Mirror and glass workshops keep asking us for one machine that strips silvering, frosts patterns, drills and cuts 4 mm mirror, and also marks sheet metal. I want us to build a flatbed gantry laser cutting machine for them, about 150 a year. It has to work over the whole of a 1300 x 2500 mm sheet. The thickest glass is 50 mm, so a sheet can weigh 400 kg, and two people slide it on from the long side. Filled patterns are most of the work, so the spot must run at 7 m/s there. Moves from place to place can be 0.5 m/s. Lines should repeat within 0.2 mm. Expect glass dust everywhere.

Customers have 4.5 x 2.9 m of floor for it, with everything moving and the operator's place included. Keep it below 1.75 m so the foreman can see across the shop, and below 1.5 t for their forklifts. They have single-phase 230 V and no cooling water; plan on 1.8 kW in work. The operator stands at the front right corner with a screen, keyboard and emergency stop, and the screen has to turn to him at the front or at the side. People lean on these things, so allow 200 N anywhere on the edge. The machine will stand in a closed laser room. It must stop when the door opens, switch the room's warning lamp, and have a two-channel emergency stop.

Parts and labour should stay under 18,000 euros. We're a sheet-metal and welding shop with medium-sized mills. Our press brake takes 2 m, and anything as big as a whole bed has to go out for heat treatment and milling. There's no money for moulds or casting patterns at this volume.

The designer's answer:

**Seven metres a second over a large sheet**

Spot speed decides the layout. If the gantry itself carried the spot at 7 m/s and had to stop within 10 mm at the end of a hatch line, it would need 7²/(2 x 0.01) = 2,450 m/s². No gantry does that. So two small mirrors draw the pattern while the gantry stands still, and the gantry only steps from field to field at 0.5 m/s. I buy the scan head sealed and calibrated, with a 330 mm lens that covers 220 x 220 mm. That makes 6 x 12 = 72 fields on a full sheet; a lens with half the field would need 12 x 23 = 276. The edge of the field needs 110/330 rad of beam angle, or 9.5 degrees of mirror, and the mirrors have 11.

The source is a 100 W pulsed fibre laser. A CO2 tube would want water, and it marks bare metal poorly. This one is air-cooled and draws 450 W. It stands in the rear bay and sends its light through an 8 m armoured fibre that may not bend tighter than 100 mm.

**What moves**

A moving table needs the sheet's length twice, 5 m, and I have 4.5 m. So the table is fixed and a bridge travels over it. Its rails lie on the bed's side faces at 737 mm. The blocks end at 759 mm and the table's face is at 805 mm, so glass slides on from the side without meeting a rail.

For 2.5 m of travel I compare a screw with a rack. A 20 mm screw about 2.8 m long whips near 500 rpm, and even with a 20 mm lead it would have to turn at 1,500. A rack has no such limit. The pinion has 20 teeth and moves 100 mm a turn, so 0.5 m/s is 300 rpm, or 3,000 at the motor through a 10:1 gearbox.

Driving one side only would put the bridge's braking force, about 2,800 N, some 0.77 m off the drive line. The front and rear pairs of blocks, 244 mm apart, would then each see 2,800 x 0.77/0.244 = 8.8 kN sideways. Each side therefore gets its own motor, and its own home switch to square the bridge.

Stopping sizes the motors. A limit switch trips 5 mm past the end of the range and the buffers wait at 15 mm, so I want to stop in 6 mm: 0.5²/(2 x 0.006) = 21 m/s². I estimate 95 kg for the bridge, 25 kg for the carriage and 12 kg for the head. With the carriage at one end, that side carries about 85 kg. The motor's rotor, geared up, acts like another 76 kg. That needs (85 + 76) x 21 = 3.4 kN, against 4.0 kN peak from a 750 W servo. The gearbox sees 85 x 21 x 0.0159 = 28 N m of its 40. X could use a smaller motor, but the same one saves a further type of motor and spare.

The front stops stand beyond the racks. A buffer on the upright's edge would meet its stop only 285 mm past the range, and by then a head at the right could have hit the screen. So each front buffer sits on an arm 270 mm long, milled from the same 20 mm plate as the uprights, and waits at 15 mm like the rear one. The arm buckles at π² x 69,000 x 13,300/(4 x 290²) = 27 kN, against 4.0 kN from the motor. A bridge that arrives at full speed also brings (85 + 76) x 0.5²/2 = 20 J to that side; how hard the rubber passes this blow on to arm and stop is to be tested.

The Y gearboxes are right-angled and their motors stand upright. Straight ones, with their motors in line, would reach 103 mm further out on each side.

**Bed and table**

The frame is welded from S235 hollow section. A casting is ruled out by the brief. The side beams are 100 x 150 x 8. Flat bars for rails, racks and table are welded on, the frame is stress relieved, and then all the seats are milled in one setting by the outside shop. Only these bars need stock for milling.

The table is three 18 mm PVC boards on steel strips 335 mm apart, leaving 295 mm clear. A 4,000 N sheet presses with 1.23 kPa, which bends a board 0.08 mm over that gap. The boards lie 3 mm apart and their screws run in steel sleeves, so they can grow with heat. On top is 2 mm of carbon felt, which spares the glass and keeps the beam off the PVC. A machined aluminium table would do no better here and would cost far more.

The skin is 2 mm sheet, laser cut, bent and powder coated. Each side is over 3 m long and the brake takes 2 m, so it is split in the middle. Electrics sit on a plate behind the right hatch. A hatch unlocks, leans out 6 degrees and lifts off.

**Bridge, carriage and focus**

The beam is an aluminium extrusion, 160 high and 140 deep. A steel box would need welded seats and stress relief. The profile is 1,572 mm long, so we mill it here, and 150 beams use 236 m a year, enough to justify a die. With 37 kg in the middle it sags 363 x 1572³/(48 x 69,000 x 24 x 10⁶) = 0.02 mm. Uprights are milled from 20 mm tooling plate. The beam is 4 mm shorter than the space between them, and a steel shim at each end is ground to the gap that is measured. Then the bridge is squared, reamed and dowelled.

The carriage runs on two rails on the beam's front. Its 20 mm plate also carries the focus slide: two size 15 rails and a 16 x 5 ball screw. A 400 W servo gives about 1,400 N there, against under 200 N of weight. A ball screw runs back by itself, so this motor has a brake. In line with the screw, the motor would end at about 1,730 mm before it had a cover, which is too close to 1.75 m. I hang it behind the plate with a 1:1 toothed belt, and the column ends at 1,580 mm.

Focus can be set from 57 mm below the table's face to 143 mm above it, so 50 mm glass is well inside.

**Cables and fibre**

Both energy chains have two tiers with a lane for each cable. Behind the beam, a pan gives the fibre room for its half turn at 100 mm radius. Both chain trays are sawn from one extruded trough. A slit conduit takes the fibre and the scanner's cable from the column to the head.

**The operator's corner**

A desk on the floor would be in the way of loading, so screen and keyboard hang on an arm at the front right. The arm swings 90 degrees each way and the tray 150, with pins that stop both before the leads wind up. Leaning with 200 N on the farthest corner gives 200 x 0.78 m, and 25 kg of console adds 245 x 0.38 m: 250 N m in all. The 36 mm hollow spindle sees 69 MPa at its journal.

The emergency stop and the door contact go to a safety relay in two channels. It opens the drives' torque and the laser's interlock. A socket at the rear takes the door and the lamp.

**Building and servicing it**

Frame first, then electrics, skin and table; then rails, uprights, beam and carriage. The drives go in complete, and slots with a jack screw set the Y mesh. The head is built in clean air, aligned and dowelled. Chains and console come last. The column's hood lifts off and bares belt and motors while the cables stay in place.

**Check against the brief**

- Sheet 1300 x 2500: met, by travel alone.
- 50 mm and 400 kg: met; 101 mm is free under the carriage. Whether two people can slide that weight on isn't shown: each 0.1 of friction on the felt takes 400 N of push. I must measure it, and the table may need rollers that lift.
- Spot at 7 m/s: met by rating; 610 degrees/s at the mirror is 7.0 m/s at the sheet.
- Moves at 0.5 m/s: met, at the motors' rated 3,000 rpm.
- Repeat within 0.2 mm: to be tested. Tooth play of 0.1 and gearbox play of 0.02 leave little. The carriage plate stands free above its blocks, so the head must settle before it marks.
- Floor: met, 4.4 x 2.85 m with 0.6 m for the operator at the front or side, and with the Y chain's bend, which passes the bed's rear when the bridge is there. Height: met, 1.58 m.
- Mass: met by estimate, 1.3 t.
- 230 V and 1.8 kW: voltage met, power to be measured. All motors at full output together would exceed it, so I still have to work out which axes may run at once, and how hard.
- Screen facing the operator: met. For the front, the arm stands 15 degrees forward. Straight out, it would leave 32 mm between screen and head at the end of travel, and a buffer 15 mm further on with 20 mm of rubber may need 35. For the side, the arm is first swung 60 degrees forward, as the head's conduit could otherwise touch the screen.
- 200 N on the edge: not shown yet. The journal's 69 MPa stands against a yield of 235, but the spindle's cable window and the 2 mm tray, which overhangs its carrier by 228 mm, have yet to be calculated.
- Door, lamp and emergency stop: provided; stopping distance to be tested.
- Drilling and cutting 4 mm mirror: to be tested. So are stripping, frosting and marking. Clear glass lets most light of 1,064 nm through, so pulse energy and focus must be worked out for it; if they don't suffice, the source must change.
- Dust: to be tested. The Y rails have end wipers and no bellows; the Y racks' teeth face down. The bed's fans and vents lack filters, which must be added to keep dust off the electrics.
- 18,000 euros: not costed. The common servo, the shared trough, the PVC table and the absence of castings serve it.

Two weak spots could hurt the operator, so they must change before release. He shares the room with an open beam and an unfenced bridge: he needs eyewear for 1,064 nm, and his corner a guard or light curtain, which isn't in the model. The console, swung back for transport, stands in the bridge's path. Nothing senses that, so it must be swung out before work. Here the design misses a need: position switches must keep the drives off, through the safety relay, while the arm or the screen stands where bridge, head or conduit can reach it. I still have to work out which angles of arm and screen are safe together, with the conduit's swing, and from them the cams, the switches' places and their leads through the spindles. The model lacks these switches.

design.py (build123d, millimetres) builds the pieces and their assembly, and ends with product, the parts list, where each made piece names the folder of its shop programs. Its other words: bodies: what moves as one, the first standing still; joins: how the copies of a body hold; joints: a tree, each at 0 in the pose drawn; stops: copies that meet at the end of a range; loops: pins that close a linkage; couples: gears, screws, belts and cables; cables: drawn only; order: each copy with the way it comes from, and how far; show: about six seconds of the product at work; carries: the load of its use; yearly: how many are made in a year; spec: the ratings, loads, sizes and flows of such a product; drives: what moves each axis; tools: tool points with their payload; tolerances: datums, sizes and fits that matter, by piece. Part 1 of 5:

FILE: design.py
"""Flatbed gantry laser with a scanning head, 1300 x 2500 field. X runs across the bed, Y along it, Z up."""

import math
from functools import cache
from typing import NamedTuple

from build123d import *


RIGHT, LEFT, BACK, FRONT, UP, DOWN = (1, 0, 0), (-1, 0, 0), (0, 1, 0), (0, -1, 0), (0, 0, 1), (0, 0, -1)
LOW, HIGH = (Align.CENTER, Align.CENTER, Align.MIN), (Align.CENTER, Align.CENTER, Align.MAX)
CUT = Mode.SUBTRACT


def both(half):
    return -half, half


def about(middle, size):
    return middle - size / 2, middle + size / 2


def row(count, pitch, middle=0):
    return [middle + (k - (count - 1) / 2) * pitch for k in range(count)]


def grid(xs, ys, zs):
    """Every point of the given coordinates; a single number stands for itself."""
    xs, ys, zs = ([v] if isinstance(v, (int, float)) else v for v in (xs, ys, zs))
    return [(x, y, z) for x in xs for y in ys for z in zs]


class Screws(NamedTuple):
    """A set of like screws or dowels: the way their heads look, where they bear, and how deep they are sunk."""
    standard: str
    d: int
    length: int
    way: tuple
    points: list
    sink: float = 0

    def seats(self, place=Location()):
        return [place * Location(Plane(point, z_dir=self.way)) for point in self.points]

    def mirrored(self):
        return self._replace(way=(-self.way[0], *self.way[1:]), points=[(-x, y, z) for x, y, z in self.points])


# ---- Standard parts
CAP, BUTTON, GRUB, DOWEL = "ISO4762", "ISO7380", "ISO4026", "ISO2338"
PITCH = {3: 0.5, 4: 0.7, 5: 0.8, 6: 1, 8: 1.25, 10: 1.5, 12: 1, 20: 2.5}  # M12 is the switches' fine thread
CLEARANCE = {3: 3.4, 4: 4.5, 5: 5.5, 6: 6.6, 8: 9, 10: 11}
COUNTERBORE = {4: 7.8, 5: 9.5, 6: 11}
HEAD_D = {CAP: {3: 5.5, 4: 7, 5: 8.5, 6: 10, 8: 13, 10: 16}, BUTTON: {4: 7.6, 5: 9.5, 6: 10.5}}
KEY_SIZE = {CAP: {3: 2.5, 4: 3, 5: 4, 6: 5, 8: 6, 10: 8}, BUTTON: {4: 2.5, 5: 3, 6: 4}, GRUB: {4: 2, 5: 2.5, 6: 3, 8: 4}}
PRESS = 0.02  # interference of dowels
LEAD_IN = 0.5
BRUSHED = 0.25  # by which the cut edges of a sheet are broken that is too big to tumble
CLINCH_D, CLINCH_SHANK, CLINCH_H, CLINCH_DEEP = {4: 7.9, 5: 8.7}, {4: 5.4, 5: 6.4}, 2, 0.9
STANDOFF_D, STANDOFF_L = 4.2, 10
EAR, EAR_T = 14, 2  # by which a cased unit is screwed down
BUFFER_D, BUFFER_L, BUFFER_THREAD, BUFFER_STUD = 20, 20, 6, 8
SWITCH_D, SWITCH_L, SWITCH_GAP = 12, 55, 2  # inductive home switch
FLAG_H = 6  # the switches sense the head of an M6 screw


class Guide(NamedTuple):
    """A profile rail and its ball block."""
    width: float
    height: float
    waist: float
    screw: int
    seat: float  # where the rail's screws bear
    top: float
    gap: float
    block_w: float
    block_l: float
    steel_l: float
    along: float
    across: float
    deep: float


GUIDE_20 = Guide(20, 17.5, 14.6, 5, 9, 30, 4.6, 44, 77.5, 50.5, 36, 32, 6)
GUIDE_15 = Guide(15, 15, 11, 4, 9.7, 28, 4.3, 34, 61.4, 39.4, 26, 26, 5)
RAIL_PITCH, SHOULDER = 60, 3

Y_RANGE, X_RANGE, Z_RANGE, MIRROR_SWING = (-1330, 1170), (-650, 650), (-110, 90), 11
ARM_SWING, TRAY_SWING = both(90), both(150)  # swung back, the console is parked beside the bed for transport
FLAG_RUN, OVERRUN = 13, 15  # from the end of a range to its flag's middle, and to the buffer; a switch trips 8 before its flag's middle, and a drive brakes in 6

# ---- Rack drives. Datum: the gearbox's face on its axis, z toward the motor, y toward the rack
TOOTH_PITCH, MODULE, HELIX, PRESSURE_ANGLE, PINION_TEETH, BACKLASH = 5, 1.5, 19.53, 20, 20, 0.1
PINION_R = PINION_TEETH * TOOTH_PITCH / (2 * math.pi)
RACK_L, RACK_W, RACK_H, RACK_HOLE_Y, RACK_SEAT = 1500, 19, 19, -8, 12
RACK_HOLES = row(12, 125)
MESH = RACK_H - MODULE + PINION_R  # from the rack's back to the pinion's axis
RACK_DEPTH = 50  # from the gearbox's face to the rack's seat
SHOULDER_D, SHOULDER_Z = 20, -6  # of the gearbox's shaft; the end screw draws the pinion against it
PINION_Z, PINION_HUB_D, PINION_RECESS, END_WASHER = 1 - RACK_DEPTH, 32, (23, 7), (6.6, 22, 3)
RECESS_Z = PINION_Z + PINION_RECESS[1]
SHAFT_D, SHAFT_L, KEY_W, KEY_L, KEY_Z, KEY_TOP = 16, -RECESS_Z - 0.5, 5, 28, -24, 10
GEAR_RATIO, GEARBOX_W, GEARBOX_FLANGE, GEARBOX_D, GEARBOX_PILOT, GEARBOX_PILOT_H, GEARBOX_HOLES = 10, 70, 14, 64, 50, 5, 24.75
GEARBOX_L, BEVEL_Z, BEVEL_Y, ADAPTER_L = 100, 92, 80, 45  # straight, and with a right angle
CARRIER_D, CARRIER_Z, INPUT_D, INPUT_STEM, INPUT_Z = 48, (20, 45), 44, 12, (-40, -6)
MOTOR_PLATE, MOTOR_PLATE_R, MESH_SET, PINION_WINDOW = (112, 100, 12), 8, 4, 48
GEARBOX_SCREWS = Screws(CAP, 5, 16, DOWN, grid(both(GEARBOX_HOLES), both(GEARBOX_HOLES), -6.5), 5.5)
MOTOR_PLATE_SCREWS = Screws(CAP, 6, 20, UP, grid(both(47), both(35), 0))
HUB_SLIT, HUB_SLIT_Z, HUB_SCREW = 1.5, -24, Screws(CAP, 4, 16, FRONT, [(15, -6, -15)], 36)  # draws the gearbox's slit hub onto the motor's shaft
PINION_SCREW = Screws(GRUB, 5, 6, RIGHT, [(PINION_HUB_D / 2, 0, -21)])
PINION_END_SCREW = Screws(BUTTON, 6, 16, DOWN, [(0, 0, RECESS_Z - END_WASHER[2])])


class Servo(NamedTuple):
    """An AC servo motor. Datum: its flange's face, z toward its body."""
    width: float
    length: float
    flange: float
    pilot: float
    holes: float
    screw: int
    shaft_d: float
    shaft_l: float
    rotor_d: float


SERVO_750, SERVO_400 = Servo(80, 135, 8, 70, 31.8, 6, 19, 35, 44), Servo(60, 155, 7, 50, 24.75, 5, 14, 30, 32)
SERVO_PILOT_H, ENCODER_L, PLUG = 3, 28, (20, 26, 40)
MOTOR_SCREWS = Screws(CAP, 6, 20, UP, grid(both(SERVO_750.holes), both(SERVO_750.holes), SERVO_750.flange))

# ---- Bed. Datum: the floor under its middle
FRAME_X, FRAME_Y, BED_Z, SKIN = 748, 1630, 770, 2  # half width, half length, height
BED_X, CORNER_R = FRAME_X + SKIN, 30
FRONT_Y, SEAM_Y, REAR_Y, SEAM = -FRAME_Y - CORNER_R, 1595, FRAME_Y + 5, 1
BAND, BAND_Z = (120, 60, 5), 180  # tubes: width, height, wall
BAND_X, DECK_Z, UNDER_Z = BED_X - BAND[0] / 2, BAND_Z + BAND[1] / 2, BAND_Z - BAND[1] / 2
FRONT_BAND, FRONT_BAND_X, BAND_CORNER_R = (CORNER_R, BAND[1], 3), 715, 25
TIE_YS = row(5, 785)
POST, SIDE_BEAM, CROSS_BEAM, JOIST, RIB = (100, 100, 6), (100, 150, 8), (100, 150, 6), (50, 100, 5), (8, 80)
POST_X, POST_YS, POST_L = FRAME_X - POST[0] / 2, row(3, FRAME_Y - POST[1] / 2), BED_Z - SIDE_BEAM[1] - DECK_Z
SPAN, PLUG_T = 2 * (FRAME_X - SIDE_BEAM[0]), 5
RIB_L = (POST_YS[2] - CROSS_BEAM[0] - 3 * JOIST[0]) / 4
JOIST_YS, RIB_YS = ([y for bay in both(POST_YS[2] / 2) for y in row(count, RIB_L + JOIST[0], bay)] for count in (3, 4))
LEG_L, FOOT_PLATE, FEET = 43, (130, 130, 20), grid(both(675), row(3, 1535), 0)
FOOT_D, FOOT_PAD_T, DISH_D, DISH_RIM, DISH_TOP_D, DISH_H, STUD_D, STUD_L = 160, 20, 156, 8, 50, 26, 20, 120
FOOT_PLATE_Z, STUD_NUT = UNDER_Z - LEG_L - FOOT_PLATE[2], (30, 18)

TABLE_W, TABLE_YS, BOARD_L, BOARD_T = 1380, row(3, 1074, 18), 1071, 18  # the gaps let the boards grow
TABLE_Y, TABLE_L = TABLE_YS[1], TABLE_YS[2] - TABLE_YS[0] + BOARD_L
FACING_T = 2  # flame-proof carbon felt, bonded all over once the boards are levelled; it spares the glass and keeps the beam off the boards
STRIP, STRIP_XS = (40, 15), row(5, 335)
END_STRIP_L = STRIP_XS[1] - STRIP_XS[0] - STRIP[0]
END_STRIPS = grid(row(4, END_STRIP_L + STRIP[0]), about(TABLE_Y, TABLE_L - STRIP[0]), BED_Z + STRIP[1] / 2)
BOARD_Z = BED_Z + STRIP[1]
TABLE_Z = BOARD_Z + BOARD_T + FACING_T
LIMITER_D, LIMITER_L, LIMITER_FLANGE, BOARD_PLAY = 9, 9, (18, 2), 2  # steel sleeves take the screws' preload and let the boards grow
BOARD_SCREWS = Screws(CAP, 6, 20, UP, grid(STRIP_XS, both(400), LIMITER_L + LIMITER_FLANGE[1]))
GLASS, GLASS_Y = (1000, 1000, 4), -265

Y_RAIL_L, Y_RAIL_Z, PAD_T, PAD_Z = 3160, 737, 10, (674, 749)
PAD_L = SEAM_Y - SEAM  # each pad is in two lengths
SEAT_X, Y_RACK_Z = FRAME_X + PAD_T, 698
Y_RAIL_HOLES = row(52, RAIL_PITCH)
Y_RAIL_SCREWS = Screws(CAP, 5, 16, RIGHT, grid(SEAT_X + GUIDE_20.seat, Y_RAIL_HOLES, Y_RAIL_Z))
Y_RACK_SCREWS = Screws(CAP, 6, 20, RIGHT, grid(SEAT_X + RACK_SEAT, [y + h for y in both(RACK_L / 2) for h in RACK_HOLES], Y_RACK_Z + RACK_HOLE_Y))
Y_STOP_D, Y_STOP_L, Y_STOP_Y, Y_STOP_Z = 22, 61, 1580, 686  # a round post on the pad, beyond each end of the racks
Y_STOP_SCREWS = Screws(CAP, 10, 70, RIGHT, grid(SEAT_X + Y_STOP_L, both(Y_STOP_Y), Y_STOP_Z))
Y_FLAG_Z = 706.5
Y_FLAGS = Screws(CAP, 6, 12, RIGHT, grid(SEAT_X + SHOULDER, both((Y_RANGE[1] - Y_RANGE[0]) / 2 + FLAG_RUN), Y_FLAG_Z))

PANEL_TOP, PANEL_FLANGE, RELIEF, FLANGE_Y, FRONT_FLANGE_X = 655, 24, 3, (56, 1524), 690
PANEL_ROWS, POST_HOLES = (250, 490, 645), both(25)
SIDE_SCREWS = Screws(BUTTON, 5, 10, RIGHT, grid(BED_X, (POST_YS[1] + POST_HOLES[1], POST_YS[2] + POST_HOLES[0]), PANEL_ROWS) + grid(BED_X, row(2, 510, 790), PANEL_ROWS[2]))
END_SCREWS = Screws(BUTTON, 5, 10, RIGHT, grid(BED_X, POST_YS[2] + POST_HOLES[1], PANEL_ROWS))
HATCH_AT, HATCH, HATCH_GAP = (BED_X, -795, 441), (1270, 340), 2
REBATE, REBATE_LAP, STIFFENER = (1320, 370), 15, (20, 20, 2)
SILL = HATCH[1] / 2 - REBATE_LAP
STIFFENER_L = HATCH[0] - 2 * REBATE_LAP - 4
LOCKS, LOCK_PLATE, LOCK_LEVER, LOCK_D, LOCK_L, LOCK_SPINDLE = grid(0, both(575), 95), (4, 28, 140), (7, 18, 112), 22, 10, 10
LOCK_DROP, CAM, CAM_GRIP, CAM_RAMP = 50, (3, 20, 58), 4.3, (5, 2)  # the cam grips both sheets with their four coats
HATCH_TILT, HATCH_LIP = 6, (3, 12)  # unlocked, a hatch leans out on its lower edge until its lip hooks behind the sill, and is then lifted off
LIP_X = -SKIN - SKIN * math.cos(math.radians(HATCH_TILT)) - REBATE_LAP * math.sin(math.radians(HATCH_TILT))

FLOOR_T, FLOOR_X, FLOOR_Y = 2.5, 700, (52, 1528)
FLOOR_Z = DECK_Z + FLOOR_T
FLOOR_SCREWS = Screws(BUTTON, 5, 10, UP, grid(both(670), row(3, 640, 790), FLOOR_Z))
VENT, FLOOR_VENTS = (120, 8), grid(row(3, 160), row(8, 24, 400), DECK_Z)
GROMMET_D, GROMMET_LIP, GROMMET_GAP, CONSOLE_HOLE = 30, 4, 20, (570, -1440, DECK_Z)
SOURCE, SOURCE_AT, SOURCE_PORT = (260, 340, 115), (-410, 230, FLOOR_Z), (-21, 35.5)  # the laser stands in the rear bay, behind the left hatch
SOURCE_PLACE = Pos(SOURCE_AT) * Rot(0, 0, 90)
SOURCE_SCREWS = Screws(BUTTON, 5, 10, UP, grid(both((SOURCE[0] + EAR) / 2), both(140), EAR_T))
SOURCE_SOCKET, SOURCE_SOCKETS = (24, 8, 14), grid(row(3, 34, 70), -SOURCE[1] / 2, 60)  # 48 V, control and interlock
FAN, FAN_HOLES, FANS = (120, 120, 38), both(52.5), grid((-460, -300), REAR_Y - SKIN, 430)
FAN_SCREWS = Screws(BUTTON, 4, 10, BACK, [(x + u, REAR_Y, z + v) for x, _, z in FANS for u in FAN_HOLES for v in FAN_HOLES])
MAIN_SWITCH_AT, MAIN_SWITCH, MAIN_PLATE, INLET_AT = (520, REAR_Y, 520), (56, 60, 56), (64, 5, 64), (520, REAR_Y, 300)
MAIN_SCREWS = Screws(BUTTON, 4, 16, BACK, grid(both(22), MAIN_PLATE[1], both(22)))
INLET_FLANGE, INLET_SHROUD, INLET_BACK = (75, 12), (57, 46), (45, 30)  # IEC 60309, 32 A
INLET_SCREWS = Screws(BUTTON, 4, 10, FRONT, grid(both(30), -SKIN, both(30)))
WELD_STUD, WELD_FLANGE, LUG, LUG_TUBE, LUG_REACH, EARTH_NUT = (5, 12), (6.5, 1), (5.3, 8.5, 1.7), (4.8, 7), 15.75, (8, 4.7)  # ISO 13918 stud with its ring terminal
EARTH_WASHER = (5.3, 10, 1)  # between the stud's flange and the terminal
LUG_Z = WELD_FLANGE[1] + EARTH_WASHER[2]
EARTH_STUDS = [Location(Plane(at, x_dir=lug, z_dir=way)) for at, lug, way in (  # on frame, rear panel and right hatch
    ((FLOOR_X + 12, -130, DECK_Z), FRONT, UP), ((INLET_AT[0] - 120, REAR_Y - SKIN, INLET_AT[2]), RIGHT, FRONT), ((FRAME_X, HATCH_AT[1] + 400, 350), FRONT, LEFT))]
INTERLOCK_AT = (400, REAR_Y - SKIN, MAIN_SWITCH_AT[2])  # GX16 socket for the laser room's door contact and warning lamp
INTERLOCK_RING = 5  # pins on the circle
INTERLOCK_MID = 1  # pins in the middle, 0 or 1
INTERLOCK_PC = 7.6  # pins' circle
INTERLOCK_PIND = 1  # pin diameter
INTERLOCK_THREAD = 16  # thread, pitch 1 mm
INTERLOCK_FRONT = 11.5  # from the panel's back to the front end
INTERLOCK_FLANGE = 19  # flange diameter
INTERLOCK_FT = 2.5  # flange thickness
INTERLOCK_REAR = 16  # diameter behind the flange
INTERLOCK_BACK = 7.5  # from the panel's back to the insert's end
INTERLOCK_CUP = 4.5  # length of the solder cups
INTERLOCK_L = 23.5  # length overall
INTERLOCK_INSIDE = 13.2  # bore for the plug
INTERLOCK_NUT = 18  # nut across flats
INTERLOCK_NUTT = 2  # nut thickness
KEY_SWITCH_AT, KEY_BEZEL, KEY_BOW = (300, REAR_Y, MAIN_SWITCH_AT[2]), (30, 9), (24, 2, 20)  # arms the laser
CONDUIT_D, CONDUIT_GLAND = 20, (40, 46, 20.5)  # thread, across flats, bore; the isolator passes its hole
GLAND_L, GLAND_THREAD_L, GLAND_NUT_H = 28, 12, 4

# ---- Electrics, on a plate behind the right hatch. Datum: the middle of its face, z out of it, y up
MOUNT = Location(Plane((420, HATCH_AT[1], 410), x_dir=BACK, z_dir=RIGHT))
MOUNT_L, MOUNT_T, MOUNT_TOP, MOUNT_FOOT = 1210, 4, 190, -66  # the foot lies behind the plate, open to a driver from above
MOUNT_BASE = FLOOR_Z - MOUNT.position.Z
MOUNT_SCREWS = Screws(BUTTON, 5, 10, BACK, grid(row(4, 370), MOUNT_BASE + MOUNT_T, (-20, -54)))
UNITS = {  # name: size, places
    "Servo drive": ((55, 160, 175), grid(row(4, 80, 430), 75, 0)),
    "Marking controller": ((200, 130, 40), [(130, 85, 0)]),
    "Line filter": ((55, 90, 45), [(-260, 85, 0)]),
    "Computer": ((200, 150, 60), [(-470, 80, 0)]),
    "Laser supply": ((215, 115, 50), [(450, -110, 0)]),
    "Control supply": ((159, 97, 30), [(220, -110, 0)]),
    "Scanner supply": ((129, 97, 30), [(30, -110, 0)])}
UNIT_SCREWS = Screws(BUTTON, 4, 8, UP, [(x, y + v, EAR_T) for size, places in UNITS.values() for x, y, _ in places for v in both((size[1] + EAR) / 2)])
DIN_AT, DIN_L, DIN_W, DIN_H, DIN_WEB, DIN_T = (-350, -100, 0), 420, 35, 7.5, 27, 1
DIN_UNITS = {"Circuit breaker": ((36, 85, 72), -150), "Contactor": ((45, 80, 88), -90), "Safety relay": ((45, 100, 112), -32), "Terminal row": ((150, 52, 48), 85)}
DIN_SCREWS = Screws(BUTTON, 4, 8, UP, grid(row(3, 195, DIN_AT[0]), DIN_AT[1], DIN_T))
EARTH_SCREW = Screws(BUTTON, 4, 8, UP, [(-100, -110, 0)])
PCB, PCB_AT, PCB_HOLES, PCB_HOLE = (120, 90, 1.6), (-90, 85, STANDOFF_L - MOUNT_T), grid(row(3, 55), both(40), 0), 3.2
PCB_SWITCH_PLUGS, PCB_PLUGS = grid((-38, -16, 16, 38), 38, 0), {"supply": (-42, -38, 0), "safety relay": (-28, -38, 0), "brake": (-14, -38, 0), "controller": (28, -38, 0)}
PCB_SCREWS = Screws(CAP, 3, 8, UP, [(PCB_AT[0] + x, PCB_AT[1] + y, PCB_AT[2] + PCB[2]) for x, y, _ in PCB_HOLES])

# ---- Energy chains. Datum: the middle of the bend; the runs lie toward -y
CHAIN_H, CHAIN_SIDE, CHAIN_BAR, CHAIN_GAP, CHAIN_PIN, CHAIN_PLAY, CHAIN_SAG = 35, 3, 3, 32, 12, 0.1, 3
ANCHOR_L, ANCHOR_T, ANCHOR_DROP = 45, 4, 18.5  # end bracket, from its pin
CABLE_CLAMP_Y, CABLE_CLAMP_T, DIVIDER, TIER_Z, LANE_GAP = -24, 6, (10, 2), 7, 2  # a divider in every second link makes two tiers
DUCT_T = 3  # all sheet that carries a chain


class Chain(NamedTuple):
    """Links in the lower and the upper run as drawn, and hinges in the bend."""
    width: float
    pitch: float
    lower: int
    bend: int
    upper: int

    @property
    def rise(self):
        return round(self.pitch / math.tan(math.pi / 2 / self.bend), 1)

    def lanes(self, outer, inner):
        """Each cable's place (x, z) in a link, from the names in the bend's outer and inner tier."""
        lanes = {}
        for z, tier in zip(both(TIER_Z), (outer, inner)):
            x = 2 * CHAIN_SIDE + CHAIN_PLAY - self.width / 2
            for name in tier:
                lanes[name] = (x + LANE_GAP + CABLE_D[name] / 2, z)
                x += LANE_GAP + CABLE_D[name]
        return lanes

    def angles(self, rolled=0):
        """Each link's angle to the one before it, once the bend has rolled on by some links."""
        return [180 / self.bend * (0 <= k - self.lower - rolled < self.bend) for k in range(self.lower + self.bend + self.upper - 1)]

    def ends(self):
        return [Pos(0, (0.5 - run) * self.pitch, z) for run, z in zip((self.lower, self.upper), both(self.rise / 2))]

    def links(self):
        places = [self.ends()[0] * Pos(0, -self.pitch, 0)]
        for angle in self.angles():
            places.append(places[-1] * Pos(0, self.pitch, 0) * Rot(angle, 0, 0))
        return places[1:]


Y_CHAIN, X_CHAIN = Chain(75, 80, 11, 6, 9), Chain(58, 55, 8, 6, 8)
POWER = {"bridge earth": 4, "carriage earth": 4, "Z motor": 8, "X motor": 8, "left motor": 8, "right motor": 8}
SIGNALS = {"left switch": 3.5, "right switch": 3.5, "X switch": 3.5, "Z switch": 3.5, "scanner": 7, "fibre": 6}
CABLE_D, FIBRE_R = POWER | SIGNALS, 100  # the armoured fibre bends no tighter than this
Y_LANES, X_LANES = Y_CHAIN.lanes(POWER, SIGNALS), X_CHAIN.lanes(("fibre", "scanner"), ("X motor", "Z motor", "carriage earth", "X switch", "Z switch"))
CHAIN_SCREWS = Screws(BUTTON, 4, 10, UP, grid(both(14), -32, ANCHOR_T - ANCHOR_DROP))
TROUGH_W, TROUGH_LEG, TROUGH_HOLE, TRAY_LIP = 167, (6, 66), 57, 30  # both chains lie in one aluminium profile, which is screwed on by its tall leg
Y_TRAY_Y, Y_TRAY_Z = (38, FRAME_Y), 372
Y_CHAIN_AT = (871.5, 1165, Y_TRAY_Z + ANCHOR_DROP + Y_CHAIN.rise / 2)  # its upper run passes outside the rear stop
Y_CHAIN_ENDS = [Pos(Y_CHAIN_AT) * end for end in Y_CHAIN.ends()]
Y_TRAY_SCREWS = Screws(BUTTON, 5, 16, RIGHT, grid(BED_X + TROUGH_LEG[0], row(4, 420, 860), Y_TRAY_Z + TROUGH_HOLE))
CABLE_SLOT, CABLE_SLOT_AT = (88, 40), (FRAME_X, 104, Y_TRAY_Z + 24)  # passes the isolator

# ---- Uprights. Datum: the right one's inner face, at the beam's front and the rail's middle
BEAM_Y, BEAM_Z = 220, 1020
UPRIGHT_X = SEAT_X + GUIDE_20.top
UPRIGHTS = [Pos(x, BEAM_Y, Y_RAIL_Z) for x in (UPRIGHT_X, -UPRIGHT_X)]
COVER_T, PLATE_T = 1.5, 20
COVER_Y, COVER_Z, COVER_X, COVER_R = (-155, 225), (-162, 383), 107, 28
BOX_Y, BOX_X, BOX_R, BOX_OPEN, BOX_TOP = -5, 172, 14, 70, 371
UPRIGHT_Y, UPRIGHT_Z, HEEL_Y, HEEL_Z, HEEL_R = (COVER_Y[0] + COVER_T, 150), (COVER_Z[0] + 2, COVER_Z[1] - COVER_T), COVER_Y[1] - COVER_T, 98, 12
BUFFER_NOTCH, CHAIN_NOTCH = (24, (-107, -37)), (128, (-84, -24))
HEEL_SLOT_Y, HEEL_SLOT_Z, CUTTER_R = Y_STOP_Y - Y_STOP_D / 2 - BUFFER_L - OVERRUN - Y_RANGE[1] - BEAM_Y, about(Y_STOP_Z - Y_RAIL_Z, 40), 9  # takes the rear buffer and passes over the stop
BUFFER_ARM_L = BEAM_Y + UPRIGHT_Y[0] + Y_RANGE[0] + Y_STOP_Y - Y_STOP_D / 2 - BUFFER_L - OVERRUN  # the front stops stand beyond the racks, so an arm carries each front buffer up to its stop
BUFFER_ARM_AT, BUFFER_ARM_FOOT = (PLATE_T / 2, UPRIGHT_Y[0], Y_STOP_Z - Y_RAIL_Z), (12, 53)  # foot: thickness, and reach below the buffer's axis
BUFFER_ARM_SCREWS = Screws(CAP, 6, 25, FRONT, grid(PLATE_T / 2, UPRIGHT_Y[0] - BUFFER_ARM_FOOT[0], (-94, -76)))
Y_BUFFERS = [((PLATE_T / 2, y, Y_STOP_Z - Y_RAIL_Z), way) for y, way in ((HEEL_SLOT_Y, BACK), (UPRIGHT_Y[0] - BUFFER_ARM_L, FRONT))]
Y_BLOCK_YS, Y_PINION = (-112, 132), (PLATE_T, 50, Y_RACK_Z - MESH - Y_RAIL_Z)
JACK_WALL, JACK_SCREW = 18, Screws(GRUB, 6, 35, DOWN, [(PLATE_T - MOTOR_PLATE[2] / 2, Y_PINION[1], Y_PINION[2] - MOTOR_PLATE[1] / 2 - 35)])  # lifts the drive into mesh
Y_BLOCK_SCREWS = Screws(CAP, 5, 16, RIGHT, grid(PLATE_T - 9, [y + u for y in Y_BLOCK_YS for u in both(GUIDE_20.along / 2)], both(GUIDE_20.across / 2)), 9)
Y_SWITCH_AT = (SHOULDER + FLAG_H + SWITCH_GAP - GUIDE_20.top, -BEAM_Y - sum(Y_RANGE) / 2, Y_FLAG_Z - Y_RAIL_Z)
COVER_FRONT_SCREWS = Screws(BUTTON, 4, 10, FRONT, grid(PLATE_T / 2, COVER_Y[0], (-120, 110, 340)))
COVER_REAR_SCREWS = Screws(BUTTON, 4, 10, BACK, grid(PLATE_T / 2, COVER_Y[1], (-120, 60)))
CHAIN_ARM_X, CHAIN_ARM_Y, CHAIN_ARM_LEG = 124, (168, 220, 300), 44
CHAIN_ARM_Z = Y_TRAY_Z + Y_CHAIN.rise - Y_RAIL_Z
CHAIN_ARM_SCREWS = Screws(BUTTON, 5, 12, RIGHT, grid(PLATE_T + DUCT_T, (180, 208), CHAIN_ARM_Z - 30))
Y_DRIVES = [Pos(side * (UPRIGHT_X + Y_PINION[0]), BEAM_Y + Y_PINION[1], Y_RAIL_Z + Y_PINION[2]) * Rot(0, 0, turn) * Plane.YZ.location for side, turn in ((1, 0), (-1, 180))]

# ---- Beam. Datum: the middle of the rails' seats
BRIDGE = Pos(0, BEAM_Y, BEAM_Z)
SHIM_T, SHIM_PLAY = 2, 1  # a shim at each end is ground to the gap that the uprights leave
BEAM_D, BEAM_H, BEAM_L = 140, 160, 2 * (UPRIGHT_X - SHIM_T)
BEAM_FRONT, BEAM_WALL, BEAM_BACK, BEAM_WEB, BEAM_BOSS = 12, 10, 8, 6, 24
BEAM_PORTS, BEAM_DOWELS, PORT_D, DOWEL_D, DOWEL_L = [(y, z) for y in (14, 126) for z in both(32)], [(70, z) for z in both(66)], 8.5, 10, 40
BEAM_WAY, BEAM_WAY_D = (70, 28), 36  # cable way
BEAM_SCREWS = Screws(CAP, 10, 40, RIGHT, [(PLATE_T, y, BEAM_Z - Y_RAIL_Z + z) for y, z in BEAM_PORTS])
X_RAIL_L, X_RAIL_ZS, X_RAIL_HOLES, X_RACK_Y, RACK_RIB = 1560, both(62), row(26, RAIL_PITCH), 110, 5
X_RAIL_SCREWS = Screws(CAP, 5, 20, FRONT, grid(X_RAIL_HOLES, -GUIDE_20.seat, X_RAIL_ZS))
X_RACK_SCREWS = Screws(CAP, 6, 20, UP, grid(RACK_HOLES, X_RACK_Y + RACK_HOLE_Y, BEAM_H / 2 + RACK_SEAT))
X_STOP_FOOT, X_STOP_POST, X_STOP_W, X_BUFFER_Z = (60, 14), (12, 68), 22, 31  # datum: under its outer end
X_STOP_X, X_STOP_Y = BEAM_L / 2 - 1, 127
X_STOPS = [Pos(side * X_STOP_X, X_STOP_Y, BEAM_H / 2) * Rot(0, 0, turn) for side, turn in ((1, 0), (-1, 180))]
X_STOP_SCREWS = Screws(CAP, 6, 25, UP, grid((-52, -39), 0, X_STOP_FOOT[1]))
X_SWITCH_X, X_FLAG_Y = 78, 40
X_FLAGS = Screws(CAP, 6, 12, UP, grid(about(X_SWITCH_X, X_RANGE[1] - X_RANGE[0] + 2 * FLAG_RUN), X_FLAG_Y, BEAM_H / 2))
X_TRAY_X, X_TRAY_Z = (25, UPRIGHT_X - 3), -71
PAN_X, PAN_Y = (-240, X_TRAY_X[0] - 1), 366  # the cables turn round in a pan, which is wide enough for the fibre's bend
PAN_SCREWS = Screws(BUTTON, 5, 16, BACK, grid(about(sum(PAN_X) / 2, 200), BEAM_D + DUCT_T, X_TRAY_Z + TROUGH_HOLE))
X_CHAIN_AT = (505, 259, X_TRAY_Z + ANCHOR_DROP + X_CHAIN.rise / 2)
X_CHAIN_PLACE = BRIDGE * Pos(X_CHAIN_AT) * Rot(0, 0, -90)
X_CHAIN_ENDS = [X_CHAIN_PLACE * end for end in X_CHAIN.ends()]
X_TRAY_SCREWS = Screws(BUTTON, 5, 16, BACK, grid(row(3, 330, sum(X_TRAY_X) / 2), BEAM_D + TROUGH_LEG[0], X_TRAY_Z + TROUGH_HOLE))
BOND_SCREW, BEAM_BOND = Screws(BUTTON, 5, 10, UP, [(0, 0, LUG[2])]), Location(Plane((690, BEAM_D, 55), x_dir=RIGHT, z_dir=BACK))  # an earth lug on a bare spot

# ---- Carriage. Datum: its plate's front face, at the beam's middle height
CARRIAGE_Y = -GUIDE_20.top - PLATE_T
CARRIAGE = BRIDGE * Pos(0, CARRIAGE_Y, 0)
COLUMN_X, CARRIAGE_Z, COLUMN_Y, COLUMN_TOP, CAP_Y, CAP_Z = 100, (-110, 497), 210, 560, -105, 505
INSIDE_X, X_BLOCK_XS = COLUMN_X - COVER_T, both(60)
X_BLOCK_SCREWS = Screws(CAP, 5, 16, FRONT, grid([x + u for x in X_BLOCK_XS for u in both(GUIDE_20.along / 2)], 9, [z + v for z in X_RAIL_ZS for v in both(GUIDE_20.across / 2)]), 9)
X_PINION = (0, X_RACK_Y - MESH - CARRIAGE_Y, BEAM_H / 2 + RACK_DEPTH)
X_DRIVE = CARRIAGE * Pos(X_PINION)
SHELF_T = 15
SHELF_Z = about(X_PINION[2] - MOTOR_PLATE[2] - SHELF_T / 2, SHELF_T)
SHELF_MID, COLUMN_Z = sum(SHELF_Z) / 2, (SHELF_Z[0], COLUMN_TOP - COVER_T)
SHELF_SCREWS = Screws(CAP, 6, 30, FRONT, grid((*both(86), *both(30)), 9, SHELF_MID), 9)
SHELF_DOWELS = Screws(DOWEL, 5, 20, FRONT, grid(both(58), 10, SHELF_MID), 10)
STRIKE_X, STRIKE_Y = X_STOP_X - X_STOP_POST[0] - BUFFER_L - OVERRUN - X_RANGE[1], about(X_STOP_Y - CARRIAGE_Y, BUFFER_D + 6)  # the buffers pass the covers and meet the shelf
SHELF_BOND = Location(Plane((-72, 100, SHELF_Z[1]), x_dir=BACK, z_dir=UP))
X_SWITCH_AT = (X_SWITCH_X, X_FLAG_Y - CARRIAGE_Y, BEAM_H / 2 + FLAG_H + SWITCH_GAP)
Z_RAIL_L, Z_RAIL_XS, Z_RAIL_Z, Z_RAIL_HOLES = 380, both(65), 302, row(7, RAIL_PITCH)
APRON_TOP, APRON_SEAT = 118, 1.8  # the apron lies sunk in the plate's face, over its screws, and tucks under the Z rails' ends
APRON_SCREWS = Screws(BUTTON, 4, 10, DOWN, grid(both(60), 12, CARRIAGE_Z[0] - COVER_T))
Z_RAIL_SCREWS = Screws(CAP, 4, 20, FRONT, grid(Z_RAIL_XS, -GUIDE_15.seat, [Z_RAIL_Z + z for z in Z_RAIL_HOLES]))
Z_RAIL_PINS = Screws(DOWEL, 5, 20, FRONT, grid(Z_RAIL_XS[0] - (GUIDE_15.width + 5) / 2, -3.5, about(Z_RAIL_Z, 320)))  # the left rail lies against them
Z_SWITCH_AT = (-42, -3, 428)  # 1 mm from the saddle, as aluminium cuts its range to 1.3
SCREW_Y, SCREW_D, SCREW_LEAD, THREAD_L = -24, 16, 5, 300  # ball screw
JOURNAL_D, JOURNAL_L, JOURNAL_THREAD, DRIVE_END_D, DRIVE_END_L, TAIL_D, TAIL_L = 12, 36, 16, 10, 28, 10, 11
NUT_D, NUT_L, NUT_FLANGE, NUT_FLATS, NUT_FLANGE_T, NUT_HOLES = 28, 50, 48, 40, 10, 13.435
FIXED_BEARING, FREE_BEARING = (JOURNAL_D, 17.1, 28, 8), (TAIL_D, 15.1, 26, 8)  # bore, inner ring, outside, width
HOUSING, HOUSING_BORE, Z_BUFFER_X = (90, 45, 22), 23, 35  # bearing housings
TOP_HOUSING_Z, LOW_HOUSING_Z, NIP = 468, 157, 0.3  # the fixed bearings stand proud, so that their retainer clamps them
FIXED_SEAT = 2 * FIXED_BEARING[3] - NIP
SCREW_Z = TOP_HOUSING_Z + HOUSING[2] / 2 - FIXED_SEAT  # the screw's upper shoulder
FREE_SEAT = LOW_HOUSING_Z + HOUSING[2] / 2 - (SCREW_Z - THREAD_L - FREE_BEARING[3]) + 0.5
HOUSING_SCREWS = Screws(CAP, 5, 50, FRONT, grid(both(23), 6 - HOUSING[1], 0), 6)
RETAINER, SPACER_D, SPACER_L, THIN_NUT = (40, 40, 4), 17, 6, (18, 6)
RETAINER_SCREWS = Screws(CAP, 4, 12, UP, grid(both(13.5), about(SCREW_Y, 27), HOUSING[2] / 2 + NIP + RETAINER[2]))
STRIP_SCREWS = Screws(BUTTON, 4, 8, FRONT, grid(both(Z_BUFFER_X), -HOUSING[1] - COVER_T, 0))
PULLEY_TEETH, BELT_PITCH, BELT_W, BELT_TEETH, BELT_LAND, BELT_BACK, BELT_TOOTH, BELT_SUNK = 20, 5, 15, 51, 0.57, 1.17, 1.4, 1.2  # HTD 5M
PULLEY_R, BELT_SPAN = PULLEY_TEETH * BELT_PITCH / (2 * math.pi), (BELT_TEETH - PULLEY_TEETH) * BELT_PITCH / 2
PULLEY_Z, PULLEY_HUB_D, PULLEY_HUB_L, PULLEY_FLANGE_D, PULLEY_FLANGE_T, PULLEY_FACE = CARRIAGE_Z[1] + 4, 26, 8, 36, 1.5, 17
SHAFT_FLAT, PULLEY_TURN = 1, 180 / PULLEY_TEETH
BELT_Z = PULLEY_Z + PULLEY_HUB_L + PULLEY_FLANGE_T + PULLEY_FACE / 2
Z_MOTOR_AT = (0, SCREW_Y + BELT_SPAN, CARRIAGE_Z[1])
Z_MOTOR = CARRIAGE * Pos(Z_MOTOR_AT) * Rot(180, 0, 0)
BRACKET_D, BRACKET_T, BELT_SET = 92, 10, 2
BRACKET_SCREWS = Screws(CAP, 6, 20, UP, grid(both(45), PLATE_T / 2, CARRIAGE_Z[1] + BRACKET_T))
Z_MOTOR_SCREWS = Screws(CAP, 5, 16, UP, grid(both(SERVO_400.holes), both(SERVO_400.holes), SERVO_400.flange))
COLUMN_SCREWS = Screws(BUTTON, 4, 10, RIGHT, grid(COLUMN_X, (65, 140), SHELF_MID) + [(COLUMN_X, 65, CARRIAGE_Z[1] + BRACKET_T / 2)])
HOOD_SCREW = COLUMN_SCREWS._replace(points=[(COLUMN_X, PLATE_T / 2, CARRIAGE_Z[1] + BRACKET_T / 2)])
DUCT_X, DUCT_Y, DUCT_TOP = (-62, COLUMN_X), X_CHAIN_AT[1] - CARRIAGE_Y + 36, 175
DUCT_Z = X_TRAY_Z + X_CHAIN.rise
DUCT_SCREWS = Screws(BUTTON, 5, 16, BACK, grid((-40, 70), COLUMN_Y + DUCT_T, SHELF_MID))
COLUMN_SLOT, COLUMN_SLOT_AT, COLUMN_SLOT_RISE = (80, 40), (-8, COLUMN_Y, DUCT_Z + ANCHOR_DROP + 7), -3
CLIP_W, CLIP_T, CLIP_TAB = 12, 2, 20  # the conduit's P-clip
CLIP_AT = (80, COLUMN_Y + CONDUIT_D / 2 + CLIP_T, 327)
CLIP_SCREW = Screws(BUTTON, 5, 10, BACK, [(CLIP_AT[0], COLUMN_Y + CLIP_T, CLIP_AT[2] - CLIP_TAB)])

# ---- Z slide, in the carriage's coordinates
SLIDE_X, SLIDE_Z, SLIDE_Y, Z_BLOCK_ZS = 85, (240, 390), (-65, -53), (275, 355)
SADDLE_LEGS, SADDLE_Z, SADDLE_Y, SADDLE_R = (250, 380), (305, 340), (-44, -4), 7  # the bridge that holds the nut
SADDLE_X = Z_RAIL_XS[1] - GUIDE_15.block_w / 2
SADDLE_SEATS = [(side * (SADDLE_X - 1), side * SLIDE_X) for side in both(1)]
SLIDE_SCREWS = Screws(CAP, 4, 35, FRONT, grid([x + u for x in Z_RAIL_XS for u in both(GUIDE_15.across / 2)], SLIDE_Y[0] + 6, [z + v for z in Z_BLOCK_ZS for v in both(GUIDE_15.along / 2)]), 6)
NUT_SCREWS = Screws(CAP, 5, 20, DOWN, grid(both(NUT_HOLES), about(SCREW_Y, 2 * NUT_HOLES), SADDLE_Z[0] - NUT_FLANGE_T))

# ---- Head. Datum: the lens's axis, under the housing
HEAD_SHELF_T, HEAD_AT = 15, (0, -150, 255)
HEAD = CARRIAGE * Pos(HEAD_AT)
HEAD_X, HEAD_Y, HEAD_H, HEAD_SHELF_X, HEAD_SHELF_Y = (-65, 440), (-75, 84), 115, (-65, 270), (-65, SLIDE_Y[0] - HEAD_AT[1])
BASE_T, END_T = 10, 6
HEAD_IN_X, HEAD_IN_Y = (HEAD_X[0] + END_T, HEAD_X[1] - END_T), (HEAD_Y[0] + COVER_T, HEAD_Y[1] - COVER_T)
HEAD_SHELF_SCREWS = Screws(CAP, 6, 20, BACK, grid(row(4, 36), SLIDE_Y[1] - 6.5 - HEAD_AT[1], -HEAD_SHELF_T / 2), 6.5)
BASE_SCREWS = Screws(CAP, 5, 16, DOWN, grid((110, 250), (-45, 65), 7 - HEAD_SHELF_T), 7)
HEAD_SHELF_DOWELS = Screws(DOWEL, 5, 20, BACK, grid((-36, 72), SLIDE_Y[1] - 2 - HEAD_AT[1], -HEAD_SHELF_T / 2), 2)
BASE_DOWELS = Screws(DOWEL, 5, 20, DOWN, grid((130, 230), 65, 5 - HEAD_SHELF_T), 5)
END_PLATE_SCREWS = [Screws(BUTTON, 4, 16, way, grid(x, (-55, 64), BASE_T / 2)) for x, way in zip(HEAD_X, (LEFT, RIGHT))]
HEAD_COVER_SCREWS = Screws(BUTTON, 4, 10, FRONT, grid(row(3, 210, 187), HEAD_Y[0], BASE_T / 2 + 1))
HEAD_LID_SCREWS = Screws(CAP, 3, 8, UP, grid((HEAD_X[0] + END_T / 2, HEAD_X[1] - END_T / 2), 60, HEAD_H))
LENS_THREAD, LENS_THREAD_L, LENS_D, LENS_RIM_D, LENS_Z, LENS_GLASS_D, LENS_LIP = 85, 8, 90, 108, (-32, -17), 78, 2  # field lens, M85 x 1
WORKING_DISTANCE, SCAN_FIELD = 385, 220  # of that lens
BEAM_AXIS, GALVO_SHAFT, GALVO_L = (21, 48), 5, 50  # the scan head's beam entry, and its rotors from their mirrors' middles
MIRRORS = (22, 2, 16), (22, 2, 34)  # at full swing they leave the 10.5 mm beam 0.9 a side
GALVOS = [Pos(0, *BEAM_AXIS) * Rot(0, 0, 45), Pos(0, 0, BEAM_AXIS[1]) * Rot(0, -90, 0) * Rot(0, 0, 225)]
SCANNER_X, SCANNER_Y, SCANNER_Z, SCANNER_ENTRY_D = (-55, 60), (-52, 56), (BASE_T + 1, 108), 14  # its case
MIRROR_ROOM, SCANNER_SOCKET, SCANNER_SOCKET_Z = (both(24), (-24, 36), 66), (6, 39, 8), 96  # D-sub 25
BULKHEAD_X, BULKHEAD_Y, BULKHEAD_TOP, BULKHEAD_WAY_D = (SCANNER_X[1], SCANNER_X[1] + 15), about(BEAM_AXIS[0], 88), 84, 32  # carries the scan head by its entry face
BULKHEAD_SCREWS = Screws(CAP, 5, 16, DOWN, grid(sum(BULKHEAD_X) / 2, about(BEAM_AXIS[0], 26), 5.5), 5.5)
BULKHEAD_DOWELS = Screws(DOWEL, 5, 20, DOWN, grid(sum(BULKHEAD_X) / 2, about(BEAM_AXIS[0], 72), 0))
SCANNER_SCREWS = Screws(CAP, 6, 25, RIGHT, grid(BULKHEAD_X[1], about(BEAM_AXIS[0], 50), about(BEAM_AXIS[1], 50)))
SCANNER_DOWELS = Screws(DOWEL, 5, 20, RIGHT, grid(BULKHEAD_X[1], about(BEAM_AXIS[0], 50), BEAM_AXIS[1]))
SCANNER_DOWEL_DEPTH, SCANNER_SLOT = 22, 7  # one dowel locates the case by a hole, the other clocks it by a slot
ISOLATOR_D, ISOLATOR_X, EXPANDER_D, EXPANDER_L, EXPANDER_THREAD, BOOT = 36, (145, 345), 30, 80, (22, 8), (16, 40)
CLAMP, CLAMP_XS, CLAMP_GAP, CLAMP_CAP_H = (20, 66), (170, 300), 1, 26
CLAMP_SCREWS = Screws(CAP, 5, 40, UP, grid(0, both(25), CLAMP_CAP_H))  # datum: the beam
SADDLE_SCREWS = Screws(CAP, 5, 12, DOWN, grid(0, both(12), 5.5 - BEAM_AXIS[1]), 5.5)
SADDLE_DOWEL = Screws(DOWEL, 5, 20, DOWN, [(0, 0, -BEAM_AXIS[1])])
POINTER_BEARING, POINTER_TILT, POINTER_REACH, POINTER_WAY_D = -30, 13, 407, 19  # its dot meets the laser's own red pilot at the focus
POINTER = Pos(0, 0, LENS_Z[0] - WORKING_DISTANCE) * Rot(0, 0, POINTER_BEARING) * Rot(0, POINTER_TILT, 0) * Pos(0, 0, POINTER_REACH)
POINTER_SEAT = Vector((BASE_T / 2 - LENS_Z[0] + WORKING_DISTANCE) * math.tan(math.radians(POINTER_TILT)), 0, BASE_T / 2).rotate(Axis.Z, POINTER_BEARING)
POINTER_SCREW = Screws(GRUB, 5, 16, FRONT, [(POINTER_SEAT.X, POINTER_SEAT.Y - SWITCH_D / 2 - 0.25 - 16, POINTER_SEAT.Z)])  # its tip's edge meets the slanted barrel and locks it

# ---- Console. Datum of each swivel: its axis, on top of the stop disc
ARM = Pos(825, -1510, 165)
TUBE, SLEEVE, POST_REACH, TRAY_RISE = (60, 60, 4), (70, 70, 5), 383, 770
TRAY = ARM * Pos(POST_REACH, 0, TRAY_RISE)
SPINDLE_D, SPINDLE_BORE, SPINDLE_Z, GROOVE_D, GROOVE_W = 36, 24, (-72, 11), 33, 9
BUSH_PRESS, RUNNING = 0.07, 0.14  # the pressed bush closes by nearly its interference, which leaves half of this play
SPINDLE_WINDOW, SPINDLE_END = 22, 20  # the arm's spindle: its cable way and its solid end
DISC_T, DISC_D, DISC_HUB_D, PIN_D, PIN_L, PIN_X = 5, 76, 50, 10, 30, -31
BUSH_D, BUSH_FLANGE_D, BUSH_FLANGE_T = 42, 50, 3
SWIVEL_W, SWIVEL_Z = 76, about(-38, 60)
FRICTION_SCREW = Screws(GRUB, 8, 20, RIGHT, [(GROOVE_D / 2 + 20, 0, sum(SWIVEL_Z) / 2)])
WALL_PLATE = (12, 120, 110)
WALL_X = BED_X + WALL_PLATE[0] - ARM.position.X
NUT_BAR, NUT_BAR_L = (12, 40), 185  # welded into the band behind the wall plate
NUT_BAR_AT = (BED_X - BAND[2] - NUT_BAR[0] / 2, NUT_BAR_L / 2 - FRAME_Y, BAND_Z)
WALL_SCREWS = Screws(CAP, 8, 30, RIGHT, grid(WALL_X, both(46), about(BAND_Z - ARM.position.Z, 24)))
ROOT_X, ARM_X, ELBOW_X, ELBOW_Z, ELBOW_R, POST_Z, COLLAR_L = (-SLEEVE[0] / 2, 125), (75, 320), 280, 145, 55, 105, 32
POST_TOP = TRAY_RISE + SWIVEL_Z[0]
TRAY_X, TRAY_Y, TRAY_Z, TRAY_RIM, TRAY_BACK_X, TRAY_SIDE_Y, TRAY_BEND = 288, (-275, 105), 25, 20, 185, 10, 2 * SKIN + 0.5
CARRIER_X, CARRIER_Y, CARRIER_T, TRAY_WAY, TRAY_WAY_D = 60, (-220, 95), 3, (0, 41), 28
HANDLE, HANDLE_Y, HANDLE_BAR, HANDLE_R = (18, 210, 50), -165, 24, 8
HANDLES = grid(both(TRAY_X - 12), HANDLE_Y, TRAY_Z)
HANDLE_SCREWS = Screws(CAP, 6, 12, DOWN, grid(0, both((HANDLE[1] - HANDLE_BAR) / 2), -SKIN))
BUTTON_BOX_X, BUTTON_BOX_Y, BUTTON_BOX_Z, MONITOR_WAY, MONITOR_WAY_D = 102, (20, 96), 143, (0, 70), 28
BUTTONS, BUTTON_D, BUTTON_BEZEL, BUTTON_L = grid((-48, -5), BUTTON_BOX_Y[0], (75, 110)), 22, 25, 34
STOP_AT, STOP_COLLAR, STOP_HEAD, STOP_RISE, STOP_DEEP = (55, BUTTON_BOX_Y[0], 92), (29.5, 11), (40, 19), 39, 47
LAMP_AT, LAMP_LEAD = (88, *STOP_AT[1:]), 15
LAMP_D = 10  # barrel's thread
LAMP_HEAD = 12  # bezel diameter
LAMP_HEADH = 1.8  # bezel height
LAMP_LENS = 6.5  # lens diameter
LAMP_DOME = 1.3  # lens stands above the bezel by
LAMP_BARREL = 22  # barrel length behind the bezel
LAMP_AF = 13  # nut across flats
LAMP_NUT = 2  # nut thickness
LAMP_PANEL = 2  # panel thickness that the nut is drawn for
LAMP_WIRE = 1.4  # lead diameter, over the insulation
MONITOR, MONITOR_HUB, MONITOR_LEAN, MONITOR_AT, BEZEL = (500, 22, 295), (200, 70, 175), 12, (0, 10, 149), 10
MONITOR_PLACE = Pos(MONITOR_AT) * Rot(-MONITOR_LEAN, 0, 0)
STAND_X, STAND_T, STAND_TOP, STAND_WINDOW, LID_LAP = BUTTON_BOX_X - COVER_T, 4, 220, (82, (45, 130)), 14
VESA_SCREWS = Screws(BUTTON, 4, 12, BACK, grid(both(50), MONITOR_HUB[1] + STAND_T, about(MONITOR[2] / 2, 100)))  # VESA 100
LID_SCREWS = Screws(BUTTON, 4, 6, BACK, grid(both(STAND_WINDOW[0] + LID_LAP / 2), BUTTON_BOX_Y[1] + COVER_T, STAND_WINDOW[1]))
KEYBOARD, KEYBOARD_AT, KEY_PITCH, MOUSE, MOUSE_AT = (300, 135, 14), (-46, -150, TRAY_Z), 19, (62, 108, 34), (168, -150, TRAY_Z)

SIDES = [Location(), Rot(0, 0, 180)]  # the bed's left side is its right side turned round


# ---- Features, used inside a BuildPart
def block(x, y, z, mode=Mode.ADD):
    """A box between limits."""
    with Locations((sum(x) / 2, sum(y) / 2, sum(z) / 2)):
        Box(*(abs(b - a) for a, b in (x, y, z)), mode=mode)


def rod(at, way, d, length, mode=Mode.ADD):
    with Locations(Location(Plane(at, z_dir=way))):
        Cylinder(d / 2, length, align=LOW, mode=mode)


def lead_in(at, way, d):
    """The chamfer at the mouth of a bore that runs along way."""
    with Locations(Location(Plane(at, z_dir=way))):
        Cone(d / 2 + LEAD_IN, d / 2, LEAD_IN, align=LOW, mode=CUT)


def prism(plane, outline, span, mode=Mode.ADD):
    """A flat outline, drawn on a main plane and extruded between two coordinates along its normal."""
    sign = sum(plane.z_dir)
    extrude(plane.offset(sign * span[0]) * outline, amount=span[1] - span[0], dir=plane.z_dir * sign, mode=mode)


def rounded(corners):
    """The outline through corners (u, v) or (u, v, radius)."""
    with BuildSketch() as outline:
        Polygon(*[c[:2] for c in corners], align=None)
        for u, v, *radius in corners:
            if radius:
                fillet(outline.vertices().sort_by_distance((u, v, 0))[0], radius[0])
    return outline.sketch


def oblong(u, v, radius):
    return rounded([(u[0], v[0], radius), (u[1], v[0], radius), (u[1], v[1], radius), (u[0], v[1], radius)])


def slots(points, length, width, turn=0):
    with BuildSketch() as outline:
        with Locations(*points):
            SlotOverall(length, width, rotation=turn)
    return outline.sketch

def bent(plane, corners, t, span, radius=None):
    """Bent sheet of thickness t, lying to the left of the line through corners; radius is the inner one."""
    radius, points = radius or t, [Vector(c) for c in corners]
    lefts = [Vector(0, 0, 1).cross(b - a).normalized() for a, b in zip(points, points[1:])]
    near, far = [], []
    for point, a, b in zip(points, lefts[:1] + lefts, lefts + lefts[-1:]):
        turn, other = a.cross(b).Z, point + (a + b) * (t / (1 + a.dot(b)))
        near.append((point.X, point.Y, *([radius + t * (turn > 0)] if abs(turn) > 0.01 else [])))
        far.append((other.X, other.Y, *([radius + t * (turn < 0)] if abs(turn) > 0.01 else [])))
    prism(plane, rounded(near + far[::-1]), span)


def tube(plane, size, span):
    """Hollow section with corners of twice its wall."""
    w, h, wall = size
    prism(plane, oblong(both(w / 2), both(h / 2), 2 * wall), span)
    prism(plane, oblong(both(w / 2 - wall), both(h / 2 - wall), wall), span, CUT)


def turned(profile):
    """A profile of (radius, z), revolved about z."""
    revolve(Plane.XZ * rounded(profile), Axis.Z)


def clear(screws, place=Location()):
    """Clearance holes and counterbores for a set of screws."""
    with Locations(*screws.seats(place)):
        Cylinder(CLEARANCE[screws.d] / 2, screws.length, align=HIGH, mode=CUT)
        if screws.sink:
            Cylinder(COUNTERBORE[screws.d] / 2, screws.sink, align=LOW, mode=CUT)


def tap(screws, place=Location(), through=False):
    """Threads for a set of screws. Blind ones run two pitches past the tip, their drilled holes two more."""
    pitch = PITCH[screws.d]
    with Locations(*screws.seats(place)):
        Cylinder(screws.d / 2, screws.length + (8 if through else 2 * pitch), align=HIGH, mode=CUT)
        if not through:
            Cylinder((screws.d - pitch) / 2, screws.length + 4 * pitch, align=HIGH, mode=CUT)
        if screws.standard == GRUB:
            Cylinder(screws.d / 2, screws.length, align=LOW, mode=CUT)


def ream(dowels, place=Location(), through=False):
    """Reamed holes for a set of dowels. Blind ones run 2 past the tip, their drilled holes 2 more."""
    depth = dowels.sink + dowels.length
    with Locations(*[seat * Pos(0, 0, dowels.sink) for seat in dowels.seats(place)]):
        Cylinder((dowels.d - PRESS) / 2, depth + (8 if through else 2), align=HIGH, mode=CUT)
        if not through:
            Cylinder((dowels.d - 0.2) / 2, depth + 4, align=HIGH, mode=CUT)


def clinch_holes(screws, place=Location()):
    """Holes for the nuts that take a set of screws in thin sheet."""
    with Locations(*screws.seats(place)):
        Cylinder(CLINCH_SHANK[screws.d] / 2, screws.length, align=HIGH, mode=CUT)


def tap_buffer(at, way):
    tap(Screws(CAP, BUFFER_THREAD, BUFFER_STUD, way, [at]))


def break_edges(sheet, t, size):
    """Chamfers a sheet's cut edges on both faces, but for its round holes. Size 0 leaves it as it comes off the laser."""
    if size:
        skins = [face for face in sheet.faces() if 2 * face.area > t * sum(edge.length for edge in face.edges())]
        edges = [edge for face in skins for edge in face.edges() if not edge.is_closed]
        chamfer([edge for edge in edges if edges.count(edge) == 1], size)


def shifted(point):
    """Takes points into the coordinates of a piece whose origin lies at point."""
    return Pos(point).inverse()


def flipped(screws):
    """The same screws at the bed's other end."""
    return screws._replace(points=[(x, -y, z) for x, y, z in screws.points])


# ---- Frame
def make_tube(plane, size, length):
    with BuildPart() as section:
        tube(plane, size, both(length / 2))
    return section.part


def make_bar(x, y, z):
    with BuildPart() as bar:
        Box(x, y, z)
    return bar.part


def make_side_band(console=False):
    with BuildPart() as band:
        tube(Plane.XZ, BAND, both(FRAME_Y))
        for screws in (FLOOR_SCREWS, flipped(FLOOR_SCREWS)):
            tap(screws, shifted((BAND_X, 0, BAND_Z)), through=True)
        if console:
            clear(WALL_SCREWS, shifted((BAND_X, 0, BAND_Z)) * ARM)
    return band.part


def make_console_band():
    return make_side_band(console=True)


def make_nut_bar():
    with BuildPart() as bar:
        Box(NUT_BAR[0], NUT_BAR_L, NUT_BAR[1])
        tap(WALL_SCREWS, shifted(NUT_BAR_AT) * ARM, through=True)
    return bar.part


def make_band_tie():
    return make_tube(Plane.YZ, BAND, 2 * (BED_X - BAND[0]))


def make_front_band():
    return make_tube(Plane.YZ, FRONT_BAND, 2 * FRONT_BAND_X)
